Walkers, scouts and gift buyers want a small pocket compass that lives on a key ring or watch chain and still finds north. It is a keepsake first, but it has to work: the owner holds it roughly level, waits for the pointer to settle, turns the body until north lines up and reads a rough bearing. It is carried in any attitude, among keys, in dry weather and light damp, and it must start by itself after lying upside down. The owner should be able to open it by hand to clean it. It need not be watertight.

It sells at a low to middle price, singly and in gift sets, so cost matters, but it must look and feel solid. The maker is a brassware works with presses, small lathes and an engraving machine. It can't print dials, and final assembly is by hand. No outside part has to mate with it except the owner's chain or cord.

| Target or limit | Value |
|---|---|
| Yearly volume | 20,000 |
| Width across the face | 40 mm at most |
| Height | 12.5 mm at most |
| Length, with the chain attachment laid out | 60 mm at most |
| Mass | 30 g at most |
| Scale | marks every 10° or finer |
| Pointing error, new or worn, in a horizontal field of 20 µT | 5° at most |
| Settling after a 90° disturbance | 30 s at most |
| Tilt with the pointer still free, in vertical fields up to 45 µT | 8° at least |
| Chain or cord to be taken | up to 5 mm thick |
| Swing of the chain attachment, off the table | 180° at least |
| Pull on the chain | 15 N |
| Thumb push on the window, or on the fixed mount of the chain attachment | 50 N |

The designer's answer:

## A very weak motor

The Earth's field is the only drive, so the bearing comes first. A hardened steel needle of about 10.3 mm³ that keeps 0.5 T (an assumption to test) has a moment of 0.5 × 10.3e-9 / 4πe-7 = 0.0041 A·m². At 20 µT that gives 82 nN·m at right angles to north, and less as the needle nears it.

Needle, hub and jewel weigh 0.19 g. On a sharp point the contact spot is about 1.2 µm in radius (an estimate), and friction costs 0.59 × 0.3 × 0.0019 N × 1.2 µm = 0.4 nN·m, or 0.3° of error. Once the point has worn to a flat 0.02 mm across, friction is 0.67 × 0.3 × 0.00188 N × 10 µm = 3.8 nN·m, or 2.6°. That fits within 5°, but only with a hard point in a hard cup. A brass point would wear flat much sooner.

## Hanging the needle level

A vertical field of 45 µT pulls one end of the needle down with 0.0041 × 45e-6 = 185 nN·m. Only weight below the bearing resists. If the centre of gravity lay 0.3 mm below the point, the needle would dip about 18°. I therefore put the jewel high in a tall hub and the needle at its foot. The centre of gravity is then 1.57 mm below the point, and the dip is 185 / (0.00188 N × 1.57 mm = 2,950 nN·m) = 3.6°.

The hub's bore is 2 mm round a 0.815 mm pin, and its mouth is 2.7 mm below the point. At 11.8° of tilt the mouth is almost on the pin, and the needle's tip is still 0.4 mm above the dial. Less the dip, that leaves 8.2° for the user's hand. A hub 0.7 mm longer would dip only 2.5°, but it would be free to only 9.5°, which leaves 7° and misses the 8° by 1°.

Upside down, the hub drops 0.4 mm onto the glass. The jewel's vee is 1 mm deep, so the point stays inside. The flanks slope 50°, which should slide the needle back to centre.

## Where the height goes

From the table up: the floor's underside is at 0.9 mm, the dial's face at 2.2, the needle at 4.5 to 4.8, the point at 7.0, the glass at 8.0 to 9.5, and the crown at 11.1. The raised floor leaves room for the pivot's 0.4 mm rivet head, which ends 0.5 mm above the table.

## Choices weighed

| Question | Chosen | Alternative, and why it loses |
|---|---|---|
| Damping | Dry, over a brass dial and floor whose eddy currents brake the magnet | Liquid needs a sealed joint and room for expansion; 30 s doesn't call for it if the estimate for dry damping holds |
| Case | Drawn from 0.8 mm sheet, about 12 g | Turned from 34 mm bar: 9.1 mm of bar weighs 70 g, so over 80% becomes chips |
| Scale | On the slope of a dished dial, rising to 0.7 mm below the needle | On a flat disc it lies 2.3 mm below the needle, and the glass needs a separate spacer |
| Window clamp | Screwed bezel that stops on the glass | A pressed bezel that stops on the case can't follow the scatter in the stack, and has to be prised off |
| Chain mount | Turned ball, riveted into a square hole | A round rivet can turn under a side pull; solder adds heat and cleaning |

Sheet of 1.2 mm would add about 6 g to the case and bring the compass to its mass limit.

## One dial, three jobs

The dial carries the scale, seats the glass and fixes north. Its 0.5 mm sheet has a 23.6 mm floor, a 50° slope and an upright 32 mm rim, skimmed to one height. The slope also leaves room behind it for the pendant's rivet head.

With no printing, the marks are engraved through black paint: 72 ticks at 5°, about 1.1 mm apart. Every third is long, and the four cardinal ticks are three strokes wide. The north dot is a hole over a pip on the case floor. Play of 0.05 mm at the pip and 0.1 mm at the centre, where the rivet has clearance in both dial and floor, turns the dial by 0.15 / 10.8 = 0.014 rad, or 0.8°, at most. North lies at the pendant.

## Clamping the glass

Under a thumb pad 14 mm across, 50 N puts 1.5 × 50 / (π × 1.5²) × (1 + 1.22 ln(15.5/7)) = 21 MPa into the 1.5 mm glass. At 1 mm it would be 47 MPa, more than the 40 MPa or so that plain glass bears.

The glass stands 0.4 mm proud of the case rim, so the bezel's lip always lands on glass. The stack may scatter by about 0.3 mm. The bezel laps the glass by 1.4 mm a side. Its M34 × 0.35 thread has 2.6 turns, enough for a finger-tight clamp.

## Ring and pendant

The ring is 1.4 mm wire on a 6.4 mm radius. At 15 N each half carries 7.5 N, and 7.5 × 6.4 / 0.269 mm³ = 178 MPa, about half the yield of half-hard brass. On the same sum, wire of 1 mm would see 490 MPa, past its yield.

Its ends sit in two blind holes in the ball. The 0.4 mm web between them keeps the ring's gap inside. A thumb on the ball bends the riveted shank by 50 × 3.5 = 175 N·mm, or 135 MPa.

## Pieces and processes

| Piece | Material | Process at 20,000 a year, and what it asks |
|---|---|---|
| Case | Brass C260 | Blank, draw, restrike, pierce, cut thread; one sheet thickness, rounded corners |
| Bezel | Brass C360 | Turn from tube; a 1 mm relief behind the thread for the tool |
| Dial | Brass C260 | Blank, dish, pierce, paint, skim, engrave; 1 mm bends and a slope open to the cutter |
| Pivot foot | Brass C260 | Turn, drill, ream; a solid tail to spin over |
| Pivot pin | Tool steel O1 | Turn, harden, grind, polish the point |
| Needle | Tool steel O1 | Pierce, blank, harden, paint; rounded tips |
| Hub | Brass C260 | Turn; a thin spigot to flare |
| Pendant | Brass C260 | Form-turn, drill from both sides; a neck that a tool can enter |
| Ring | Brass C260 | Bend half-hard wire; one radius |

The glass (32 × 1.5 mm) and the vee jewel (2.3 × 1.5 mm) are bought. Only the needle and pin are steel, since other iron would turn the needle.

## Order of assembly

1. Rivet the pendant into the case.
2. Lay the dial over the pip, put the foot through dial and floor, and spin its tail over.
3. Press in the pin, so that riveting can't harm its point.
4. Flare the hub under the needle, press in the jewel, balance and only then magnetise.
5. Set the needle on the pin, lay in the glass and screw on the bezel.
6. Close the ring into the ball.

## Check against the brief

| Target | Verdict |
|---|---|
| 20,000 a year | Not shown: the processes suit it, but the minutes for hand assembly and for engraving, at 96 strokes and 3 dots a dial, have to be worked out |
| Width 40 mm | Met: 35 mm |
| Height 12.5 mm | Met: 11.1 mm |
| Length 60 mm | Met: 51 mm with the ring straight out |
| Mass 30 g | Met: just under 25 g, about half of it in the case |
| Marks every 10° | Met: 5° |
| Pointing within 5° | To be tested; 2.6° from a worn point and 0.8° from the dial's play, before other errors |
| Settling in 30 s | To be tested; estimate 23 to 29 s when new. A needle 0.7 mm nearer the brass would be braked about half as hard again and settle in 15 to 19 s, but it would miss the tilt |
| Free at 8° of tilt | To be tested; 11.8° less the 3.6° dip leaves 8.2° at the assumed 0.5 T, but a needle that keeps more than 0.53 T would dip over 3.8° and use up the margin. The needle is balanced before it is magnetised, so that it isn't trimmed to the works' own field |
| Cord of 5 mm | Met: 9.9 mm between ball and ring |
| Swing 180° | Met: 252° |
| Pull 15 N | Met straight out: 178 MPa in the wire, about half its yield, and 4 MPa in the shank; the ends, 1.4 mm deep, spring out by about 0.25 mm (an estimate). A side pull, which levers the ends in their holes, is still to be calculated |
| Thumb 50 N | To be tested: glass at 21 MPa, pendant shank at 135 MPa, and the thin wall round the shank |
| Starting after lying upside down | To be tested: the vee's flanks slope 50°, and friction of 0.3 holds only up to 17° |
| Opening by hand | To be tested: the bezel is finger tight and comes off in about 4 turns, but its knurl is only 0.05 mm deep |
| Low to middle price | Not costed; pieces and labour must be priced before release |

Some weak spots stay open. A hard fall can blunt the point, since nothing lifts the needle off it. A flat over about 0.03 mm across would break the 5°, so drop tests must show whether a needle lift has to be added. The pin pushes the jewel out of its seat, so only the press fit holds it, and its grip must be checked against the same fall. The joint keeps out dust, not water. The pin's bare steel point can rust in light damp, which needs a trial and, if it does, a hardened stainless pin. Without numerals, the user counts ticks from a cardinal mark.

design.py (build123d, millimetres) builds the pieces and their assembly, and ends with product, the parts list, where each made piece names the folder of its shop programs. Its other words: bodies: what moves as one, the first standing still; joins: how the copies of a body hold; joints: a tree, each at 0 in the pose drawn; holds_by: the pair that keeps a setting, or hand, or load; lifted: off the floor for this move; stops: copies that meet at the end of a range; order: each copy with the way it comes from, and how far; show: about six seconds of the product at work; set: formed after fitting; slack: loose by nature, but captive; in_place: wound, tied or threaded where it sits; yearly: how many are made in a year; spec: the ratings, loads, sizes and flows of such a product; turn: leaves its place by turning.

FILE: design.py
"""Brass pocket compass: a magnet needle hangs by a jewel on a steel point over a dished dial. North is the broad tick at the pendant, toward -x."""
from math import asin, degrees, radians, sqrt, tan

from build123d import *


# Case
CASE_D = 34
CASE_CORNER = 1.2  # as tight as the sheet restrikes
CASE_H, CASE_T = 9.1, 0.8  # rim and sheet
THREAD_PITCH, THREAD_L, LEAD_IN = 0.35, 2, 0.25  # M34 x 0.35 for the bezel
PANEL_D, PANEL_H, PANEL_SLOPE, PANEL_R = 24.5, 0.9, 30, 1  # the floor is raised to seat the dial
PIP_D, DENT_D, PIP_H = 0.9, 1, 0.35  # half sheared from the floor, it keys the dial by its north dot
FLAT_DEPTH, FLAT_H, FLAT_RUNOUT = 0.15, 6.5, 0.3  # seat for the pendant

# Bezel
BEZEL_D, BEZEL_H, OPENING_D = 35, 3.7, 29.2
CROWN_R, SKIRT_EDGE = 0.9, 0.2
LIP_LAND, LIP_SLOPE = 0.2, 40
SKIRT_L, RELIEF = 2.1, 1  # threaded, with a relief under the lip that clamps the glass
MOUTH_D, MOUTH_L = 34.2, 0.2  # plain, so that the skirt passes over the end of the case's thread
KNURLS, KNURL_L, KNURL_R, KNURL_DEPTH = 220, 1.6, 0.4, 0.05

# Dial
FLOOR_D, DIAL_SLOPE, DIAL_BEND_R = 23.6, 50, 1
DIAL_D, DIAL_H, DIAL_T = 32, 6.3, 0.5  # the upright rim carries the glass
DIAL_Z = CASE_T + PANEL_H

MARK_ANGLE, MARK_DEPTH = 60, 0.15
TICKS, LONG_EVERY = 72, 3  # 5 degrees a division
LONG_FROM, SHORT_FROM, TICK_TO = 0.4, 1, 2.1  # up the slope from the floor
CARDINALS, BROAD_STEP = 4, 0.3  # a cardinal tick is three strokes wide
DOT_AT, DOT_D = 10.8, 1
RAYS, RAY_FROM, RAY_TO = 16, 2, 7.2  # the points of the compass as plain rays

# Glass
GLASS_D, GLASS_T = 32, 1.5  # it stands proud of the case rim
GLASS_Z = DIAL_Z + DIAL_H
BEZEL_Z = GLASS_Z + GLASS_T - SKIRT_L

# Pivot
FOOT_D, FOOT_H = 2.8, 0.8  # collar on the dial
CENTRE_HOLE, FOOT_SHANK_D, FOOT_HEAD_H = 2, 1.9, 0.4  # riveted through dial and floor
FOOT_BORE, PIN_TIGHT, PIN_SUNK = 0.8, 0.015, 1.5  # H7/s6, to the bottom of a blind hole
PIN_L, PIN_EDGE, POINT_ANGLE, POINT_R = 5.5, 0.1, 30, 0.04
PIN_D = FOOT_BORE + PIN_TIGHT
FOOT_Z, FOOT_GRIP = DIAL_Z + DIAL_T, DIAL_T + CASE_T
POINT_Z = FOOT_Z + FOOT_H - PIN_SUNK + PIN_L

# Needle, hub and jewel
DIAMOND_L, DIAMOND_W, BOSS_D, TIP_R = 21, 3.3, 5, 0.15
NEEDLE_T = 0.3
NEEDLE_BEARING = 16
HUB_Z, HUB_H, HUB_WAIST = 4.8, 2.8, 0.7  # short, so that the free tilt covers 8 degrees plus the dip
HUB_D, HUB_TOP_D, HUB_EDGE = 3.1, 2.9, 0.1
HUB_BORE, HUB_SPIGOT_D, FLARE_H = 2, 2.7, 0.2  # flared under the needle
JEWEL_D = 2.3
JEWEL_H, JEWEL_EDGE, JEWEL_TIGHT = 1.5, 0.05, 0.02  # pressed down to a step in the hub's H7 seat
VEE_ANGLE, VEE_DEPTH, VEE_R = 80, 1, 0.1  # the point runs in the round bottom, clear of the flanks
SEAT_D, SEAT_L = JEWEL_D - JEWEL_TIGHT, HUB_Z + HUB_H - POINT_Z + VEE_DEPTH
TILT = 11.8  # until the hub's mouth meets the pin

# Pendant, measured out from its seat
PENDANT_X, PENDANT_Z = FLAT_DEPTH - CASE_D / 2, 4.5
STEM_D, STEM_L, COLLAR_D, COLLAR_L = 4, 0.8, 5, 0.8
BALL_D, BALL_R, NECK_R, EYE_D = 5, 1.9, 0.4, 2.1
EYE_WEB = 0.4  # between the points of two blind holes, so that the ring can't slide round
SHANK_D, SHANK_W, SHANK_R = 2, 2.1, 0.6  # turned round and upset into a square hole, against turning
RIVET_D, RIVET_H = 3.2, 0.5  # head inside the wall
BALL_AT = STEM_L + COLLAR_L + BALL_R
PENDANT_L = BALL_AT + BALL_R
EYE_AT = (PENDANT_X - BALL_AT, 0, PENDANT_Z)

# Ring
WIRE_D, RING_R = 1.4, 6.4
RING_ARC, RING_INSET = 345, 0.25  # each end lies in a blind hole
RING_DROOP = degrees(asin((PENDANT_Z - WIRE_D / 2) / (2 * RING_R - RING_INSET)))  # it rests on the table
RING_DOWN, RING_UP = -116, 136  # until it meets the case and the bezel

DRILL_ANGLE = 118
STANDING = (Align.CENTER, Align.CENTER, Align.MIN)
HANGING = (Align.CENTER, Align.CENTER, Align.MAX)


def drilled(d, depth):
    """A blind hole, with the drill's point on the origin."""
    with BuildPart() as hole:
        with BuildSketch(Plane.XZ):
            Polygon((0, 0), (d / 2, d / 2 / tan(radians(DRILL_ANGLE / 2))), (d / 2, depth), (0, depth), align=None)
        revolve()
    return hole.part


def point_section(d, length, angle, radius):
    """Half of a pointed rod that hangs from the origin by its round tip."""
    with BuildSketch() as section:
        with BuildLine():
            tip = CenterArc((0, -radius), radius, angle / 2, 90 - angle / 2)
            shank = (tip @ 0).Y - (d / 2 - (tip @ 0).X) / tan(radians(angle / 2))
            Polyline(tip @ 1, (0, -length), (d / 2, -length), (d / 2, shank), tip @ 0)
        make_face()
    return section.sketch


def cup(wall, height):
    """The room inside the case up to a height, grown by a wall."""
    inset = CASE_T - wall
    rim, seat = CASE_D / 2 - inset, PANEL_H + inset
    crest = PANEL_D / 2 - wall * tan(radians(PANEL_SLOPE / 2))
    root = crest + PANEL_H / tan(radians(PANEL_SLOPE))
    bends = {(crest, seat): PANEL_R + inset, (root, inset): PANEL_R + wall, (rim, inset): CASE_CORNER - inset}
    with BuildPart() as room:
        with BuildSketch(Plane.XZ) as section:
            Polygon((0, seat), *bends, (rim, height), (0, height), align=None)
            for corner, radius in bends.items():
                fillet(section.vertices().sort_by_distance(corner)[0], radius)
        revolve()
        with BuildSketch(Plane.XZ), Locations((-rim, 0)):
            Polygon((FLAT_DEPTH, 0), (FLAT_DEPTH, FLAT_H), (-FLAT_DEPTH, FLAT_H + 2 * FLAT_RUNOUT), (-FLAT_DEPTH, 0), align=None)
        extrude(amount=rim, both=True, mode=Mode.SUBTRACT)
        with Locations((-DOT_AT, 0, seat)):
            Cylinder((DENT_D if wall else PIP_D) / 2, PIP_H, align=STANDING, mode=Mode.SUBTRACT)
    return room.part


def make_case():
    with BuildPart() as case:
        add(cup(CASE_T, CASE_H))
        add(cup(0, CASE_H), mode=Mode.SUBTRACT)
        chamfer(case.faces().sort_by(Axis.Z)[-1].outer_wire().edges(), LEAD_IN)
        Hole(CENTRE_HOLE / 2)
        with BuildSketch(Plane.YZ), Locations((0, PENDANT_Z)):
            RectangleRounded(SHANK_W, SHANK_W, SHANK_R)
        extrude(amount=-CASE_D, mode=Mode.SUBTRACT)
    return case.part


def bezel_section():
    slope_top = OPENING_D / 2 + (BEZEL_H - SKIRT_L - LIP_LAND) / tan(radians(LIP_SLOPE))
    with BuildSketch() as section:
        Polygon((MOUTH_D / 2, 0), (BEZEL_D / 2, 0), (BEZEL_D / 2, BEZEL_H), (slope_top, BEZEL_H),
                (OPENING_D / 2, SKIRT_L + LIP_LAND), (OPENING_D / 2, SKIRT_L), (CASE_D / 2, SKIRT_L),
                (CASE_D / 2, MOUTH_L), (MOUTH_D / 2, MOUTH_L - (MOUTH_D - CASE_D) / 2), align=None)
        fillet(section.vertices().group_by(Axis.Y)[-1], CROWN_R)
        chamfer(section.vertices().group_by(Axis.Y)[0].sort_by(Axis.X)[-1], SKIRT_EDGE)
    return section.sketch


def make_bezel():
    with BuildPart() as bezel:
        with BuildSketch(Plane.XZ):
            add(bezel_section())
        revolve()
        with BuildSketch(), PolarLocations(BEZEL_D / 2 - KNURL_DEPTH + KNURL_R, KNURLS):  # straight knurl, polished down
            Circle(KNURL_R)
        extrude(amount=KNURL_L, mode=Mode.SUBTRACT)
    return bezel.part


def make_glass():
    with BuildPart() as glass:
        Cylinder(GLASS_D / 2, GLASS_T, align=STANDING)
    return glass.part


def dish(wall, height):
    """The room inside the dial up to a height, grown by a wall."""
    floor = FLOOR_D / 2 + wall * tan(radians(DIAL_SLOPE / 2))
    rim, low = DIAL_D / 2 - DIAL_T + wall, DIAL_T - wall
    with BuildPart() as room:
        with BuildSketch(Plane.XZ) as section:
            Polygon((0, low), (floor, low), (rim, low + (rim - floor) * tan(radians(DIAL_SLOPE))),
                    (rim, height), (0, height), align=None)
            fillet(section.vertices().sort_by(Axis.X)[2:].sort_by(Axis.Y)[:2], DIAL_BEND_R + wall)
        revolve()
    return room.part


def tick_root(up):
    """The root of a tick, so far up the slope."""
    return Vector(FLOOR_D / 2, 0, DIAL_T) + Vector(up, 0, -MARK_DEPTH).rotate(Axis.Y, -DIAL_SLOPE)


def stroke(start, end, height=0.8):
    """An engraved vee with round ends, whose root runs outward from start to end."""
    run, flank = end - start, tan(radians(MARK_ANGLE / 2))
    radius = height * flank
    ahead = radius * flank * run.Z / run.X
    aside = sqrt(radius**2 - ahead**2)
    with BuildPart() as vee:
        section = Face(Wire.make_polygon([start, start + (ahead, aside, height), start + (ahead, -aside, height)]))
        extrude(section, run.length, dir=run.normalized())
        with Locations(start, end):
            Cone(0, radius, height, align=STANDING)
    return vee.part


def make_dial():
    long, short = (stroke(tick_root(up), tick_root(TICK_TO)) for up in (LONG_FROM, SHORT_FROM))
    ray = stroke(*(Vector(r, 0, DIAL_T - MARK_DEPTH) for r in (RAY_FROM, RAY_TO)))
    with BuildPart() as dial:
        add(dish(DIAL_T, DIAL_H))
        add(dish(0, DIAL_H), mode=Mode.SUBTRACT)
        Hole(CENTRE_HOLE / 2)
        for k in range(LONG_EVERY):
            with PolarLocations(0, TICKS // LONG_EVERY, k * 360 / TICKS):
                add(short if k else long, mode=Mode.SUBTRACT)
        with PolarLocations(0, CARDINALS):
            with Locations((0, BROAD_STEP), (0, -BROAD_STEP)):
                add(long, mode=Mode.SUBTRACT)
            with Locations((DOT_AT, 0, DIAL_T)):
                Hole(DOT_D / 2, MARK_DEPTH)
        with Locations((-DOT_AT, 0)):  # the north dot goes through, for the case's pip
            Hole(DOT_D / 2)
        with PolarLocations(0, RAYS):
            add(ray, mode=Mode.SUBTRACT)
    return dial.part


def make_pivot_foot():
    depth = PIN_SUNK + (PIN_D / 2 - PIN_EDGE) / tan(radians(DRILL_ANGLE / 2))
    with BuildPart() as foot:
        Cylinder(FOOT_D / 2, FOOT_H, align=STANDING)
        Cylinder(FOOT_SHANK_D / 2, FOOT_GRIP, align=HANGING)
        with Locations((0, 0, -FOOT_GRIP)):
            Cylinder(FOOT_D / 2, FOOT_HEAD_H, align=HANGING)
        with Locations((0, 0, FOOT_H - depth)):
            add(drilled(FOOT_BORE, depth), mode=Mode.SUBTRACT)
    return foot.part


def make_pivot_pin():
    with BuildPart() as pin:
        with BuildSketch(Plane.XZ):
            add(point_section(PIN_D, PIN_L, POINT_ANGLE, POINT_R))
        revolve()
        chamfer(pin.faces().sort_by(Axis.Z)[0].edges(), PIN_EDGE)
    return pin.part


def make_needle():
    with BuildPart() as needle:
        with BuildSketch() as outline:
            Polygon((DIAMOND_W / 2, 0), (0, DIAMOND_L / 2), (-DIAMOND_W / 2, 0), (0, -DIAMOND_L / 2))
            Circle(BOSS_D / 2)
            fillet(outline.vertices().filter_by(lambda v: abs(v.Y) > TIP_R), TIP_R)
        extrude(amount=NEEDLE_T)
        Hole(HUB_SPIGOT_D / 2)
    return needle.part


def make_hub():
    mouth = -NEEDLE_T - FLARE_H
    with BuildPart() as hub:
        with BuildSketch(Plane.XZ):
            Polygon((0, mouth), (HUB_D / 2, mouth), (HUB_D / 2, -NEEDLE_T), (HUB_SPIGOT_D / 2, -NEEDLE_T), (HUB_SPIGOT_D / 2, 0),
                    (HUB_D / 2, 0), (HUB_D / 2, HUB_WAIST), (HUB_TOP_D / 2, HUB_H), (0, HUB_H), align=None)
        revolve()
        chamfer(hub.edges().sort_by(Axis.Z)[-1], HUB_EDGE)
        with Locations((0, 0, HUB_H)):
            CounterBoreHole(HUB_BORE / 2, SEAT_D / 2, SEAT_L)
    return hub.part


def make_jewel():
    with BuildPart() as jewel:
        with Locations((0, 0, -VEE_DEPTH)):
            Cylinder(JEWEL_D / 2, JEWEL_H, align=STANDING)
        chamfer(jewel.edges().filter_by(GeomType.CIRCLE), JEWEL_EDGE)
        with BuildSketch(Plane.XZ):
            add(point_section(JEWEL_D, JEWEL_H, VEE_ANGLE, VEE_R))
        revolve(mode=Mode.SUBTRACT)
    return jewel.part


def pendant_section():
    collar_top = STEM_L + COLLAR_L
    back = degrees(asin((BALL_R - NECK_R) / (BALL_R + NECK_R)))
    with BuildSketch() as section:
        with BuildLine():
            ball = CenterArc((BALL_D / 2 - BALL_R, BALL_AT), BALL_R, 90, -90 - back)
            neck = JernArc(ball @ 1, ball % 1, NECK_R, 90 + back)
            head = TangentArc((0, -CASE_T - RIVET_H), (RIVET_D / 2, -CASE_T), tangent=(1, 0))
            Polyline(ball @ 0, (0, PENDANT_L), head @ 0)
            Polyline(head @ 1, (SHANK_D / 2, -CASE_T), (SHANK_D / 2, 0), (STEM_D / 2, 0), (STEM_D / 2, STEM_L),
                     (COLLAR_D / 2, STEM_L), (COLLAR_D / 2, collar_top), neck @ 1)
        make_face()
    return section.sketch


def make_pendant():
    with BuildPart() as pendant:
        with BuildSketch(Plane.XZ):
            add(pendant_section())
        revolve()
        with BuildSketch():
            RectangleRounded(SHANK_W, SHANK_W, SHANK_R)
        extrude(amount=-CASE_T)
        with Locations((0, 0, BALL_AT)), PolarLocations(EYE_WEB / 2, 2, 90):
            add(drilled(EYE_D, BALL_D / 2), rotation=(0, 90, 0), mode=Mode.SUBTRACT)
    return pendant.part


def make_ring():
    with BuildPart() as ring:
        with BuildSketch(Plane.XZ.rotated((0, 0, (360 - RING_ARC) / 2))), Locations((RING_R, 0)):
            Circle(WIRE_D / 2)
        revolve(revolution_arc=RING_ARC)
    return ring.part


if __name__ == "__main__":
    assembly = Compound(children=[
        Location() * make_case(),  # Case-1
        Location((0, 0, BEZEL_Z)) * make_bezel(),  # Bezel-1
        Location((0, 0, GLASS_Z)) * make_glass(),  # Glass-1
        Location((0, 0, DIAL_Z)) * make_dial(),  # Dial-1
        Location((0, 0, FOOT_Z)) * make_pivot_foot(),  # Pivot foot-1
        Location((0, 0, POINT_Z)) * make_pivot_pin(),  # Pivot pin-1
        Location((0, 0, HUB_Z - NEEDLE_T), 90 - NEEDLE_BEARING) * make_needle(),  # Needle-1
        Location((0, 0, HUB_Z)) * make_hub(),  # Hub-1
        Location((0, 0, POINT_Z)) * make_jewel(),  # Jewel-1
        Location((PENDANT_X, 0, PENDANT_Z), (0, -90, 0)) * make_pendant(),  # Pendant-1
        Location(EYE_AT, (0, -RING_DROOP, 0)) * Pos(RING_INSET - RING_R) * make_ring(),  # Ring-1
    ])

product = {
    "name": "Brass pocket compass",
    "yearly": 20000,
    "pieces": {
        "Case": {"folder": "case", "material": "brass C260", "finish": "antique brass",
                 "threads": [{"male": True, "d": CASE_D, "pitch": THREAD_PITCH, "from": [0, 0, CASE_H], "to": [0, 0, CASE_H - THREAD_L]}]},
        "Bezel": {"folder": "bezel", "material": "brass C360", "finish": "antique brass",
                  "threads": [{"male": False, "d": CASE_D, "pitch": THREAD_PITCH, "from": [0, 0, MOUTH_L], "to": [0, 0, SKIRT_L - RELIEF]}]},
        "Glass": {"bought": f"flat watch glass {GLASS_D} x {GLASS_T}", "material": "glass", "finish": "clear", "grams": 3},
        "Dial": {"folder": "dial", "material": "brass C260", "finish": "black paint"},
        "Pivot foot": {"folder": "pivot_foot", "material": "brass C260", "finish": "brass", "set": True},
        "Pivot pin": {"folder": "pivot_pin", "material": "tool steel O1", "finish": "polished steel"},
        # The needle is of carbon magnet steel, hardened and magnetised, and its north tip is red
        "Needle": {"folder": "needle", "material": "tool steel O1", "finish": "white paint"},
        "Hub": {"folder": "hub", "material": "brass C260", "finish": "brass", "set": True},
        "Jewel": {"bought": f"glass vee jewel {JEWEL_D} x {JEWEL_H}", "material": "glass", "finish": "clear", "grams": 0.013},
        "Pendant": {"folder": "pendant", "material": "brass C260", "finish": "antique brass", "set": True},
        "Ring": {"folder": "ring", "material": "brass C260", "finish": "antique brass"},
    },
    "bodies": {"case": ["Case-1"], "needle": ["Needle-1", "Hub-1", "Jewel-1"], "ring": ["Ring-1"]},
    "joins": [
        ["Pendant-1", "Case-1", "stake"],  # headed on a horn, with its collar in a split die
        ["Pivot foot-1", "Dial-1", "stake"],
        ["Pivot foot-1", "Case-1", "stake"],
        ["Pivot pin-1", "Pivot foot-1", "press"],
        ["Hub-1", "Needle-1", "stake"],
        ["Jewel-1", "Hub-1", "press"],
    ],
    "joints": [
        # Upside down, the hub falls against the glass and the point stays in the vee.
        # A cup on a point, which turns without end and is moved and held by the Earth's field
        {"name": "needle", "type": "ball", "on": "case", "moves": "needle", "at": [0, 0, POINT_Z - POINT_R], "axis": [0, 0, 1],
         "range": {"tilt": [-TILT, TILT], "lean": [-TILT, TILT], "turn": [-180, 180]}, "holds_by": "load"},
        {"name": "ring", "type": "hinge", "on": "case", "moves": "ring", "at": EYE_AT, "axis": [0, 1, 0],
         "range": [RING_DOWN, RING_UP], "slack": True, "lifted": True},
    ],
    "stops": [
        {"joint": "ring", "at": RING_DOWN, "between": ["Ring-1", "Case-1"]},
        {"joint": "ring", "at": RING_UP, "between": ["Ring-1", "Bezel-1"]},
    ],
    "order": [
        {"put": ["Case-1"]},
        {"put": ["Pendant-1"], "from": [-1, 0, 0], "travel": 5},
        {"put": ["Dial-1"], "from": [0, 0, 1], "travel": 10},  # its north dot over the pip
        {"put": ["Pivot foot-1"], "from": [0, 0, 1], "travel": 12},  # its tail is spun over under the back
        {"put": ["Pivot pin-1"], "from": [0, 0, 1], "travel": 10},  # after the riveting, by a collet on its shank
        {"group": "needle", "steps": [
            {"put": ["Hub-1"]},
            {"put": ["Needle-1"], "from": [0, 0, -1], "travel": 3},
            {"put": ["Jewel-1"], "from": [0, 0, 1], "travel": 3}]},
        {"put": ["@needle"], "from": [0, 0, 1], "travel": 10},  # balanced first, then magnetised
        {"put": ["Glass-1"], "from": [0, 0, 1], "travel": 5},
        {"put": ["Bezel-1"], "from": [0, 0, 1], "travel": 5},  # screwed down on the glass, finger tight
        {"put": ["Ring-1"], "in_place": "opened"},  # bent open, and closed into the holes with bow pliers
    ],
    "show": [
        {"move": {"needle.turn": 120, "needle.tilt": 4}, "seconds": 1},
        {"move": {"needle.turn": -90, "needle.tilt": -3}, "seconds": 0.7},
        {"move": {"needle.turn": 60, "needle.tilt": 1}, "seconds": 0.6},
        {"move": {"needle.turn": -35, "needle.tilt": 0}, "seconds": 0.6},
        {"move": {"needle.turn": 15}, "seconds": 0.5},
        {"move": {"needle.turn": 0}, "seconds": 0.5},
        {"move": {"ring": 130}, "seconds": 1.1},
        {"move": {"ring": 0}, "seconds": 1},
    ],
    "spec": {"size": [50.5, 35, 11], "grams": 24, "loads": [
        {"on": "Ring-1", "newtons": 15, "way": [-1, 0, 0]},  # a pull on the chain
        {"on": "Pendant-1", "newtons": 50, "way": [0, 0, -1], "at": EYE_AT},  # a thumb on the ball
        {"on": "Glass-1", "newtons": 50, "way": [0, 0, -1]}]},  # a thumb on the glass
}
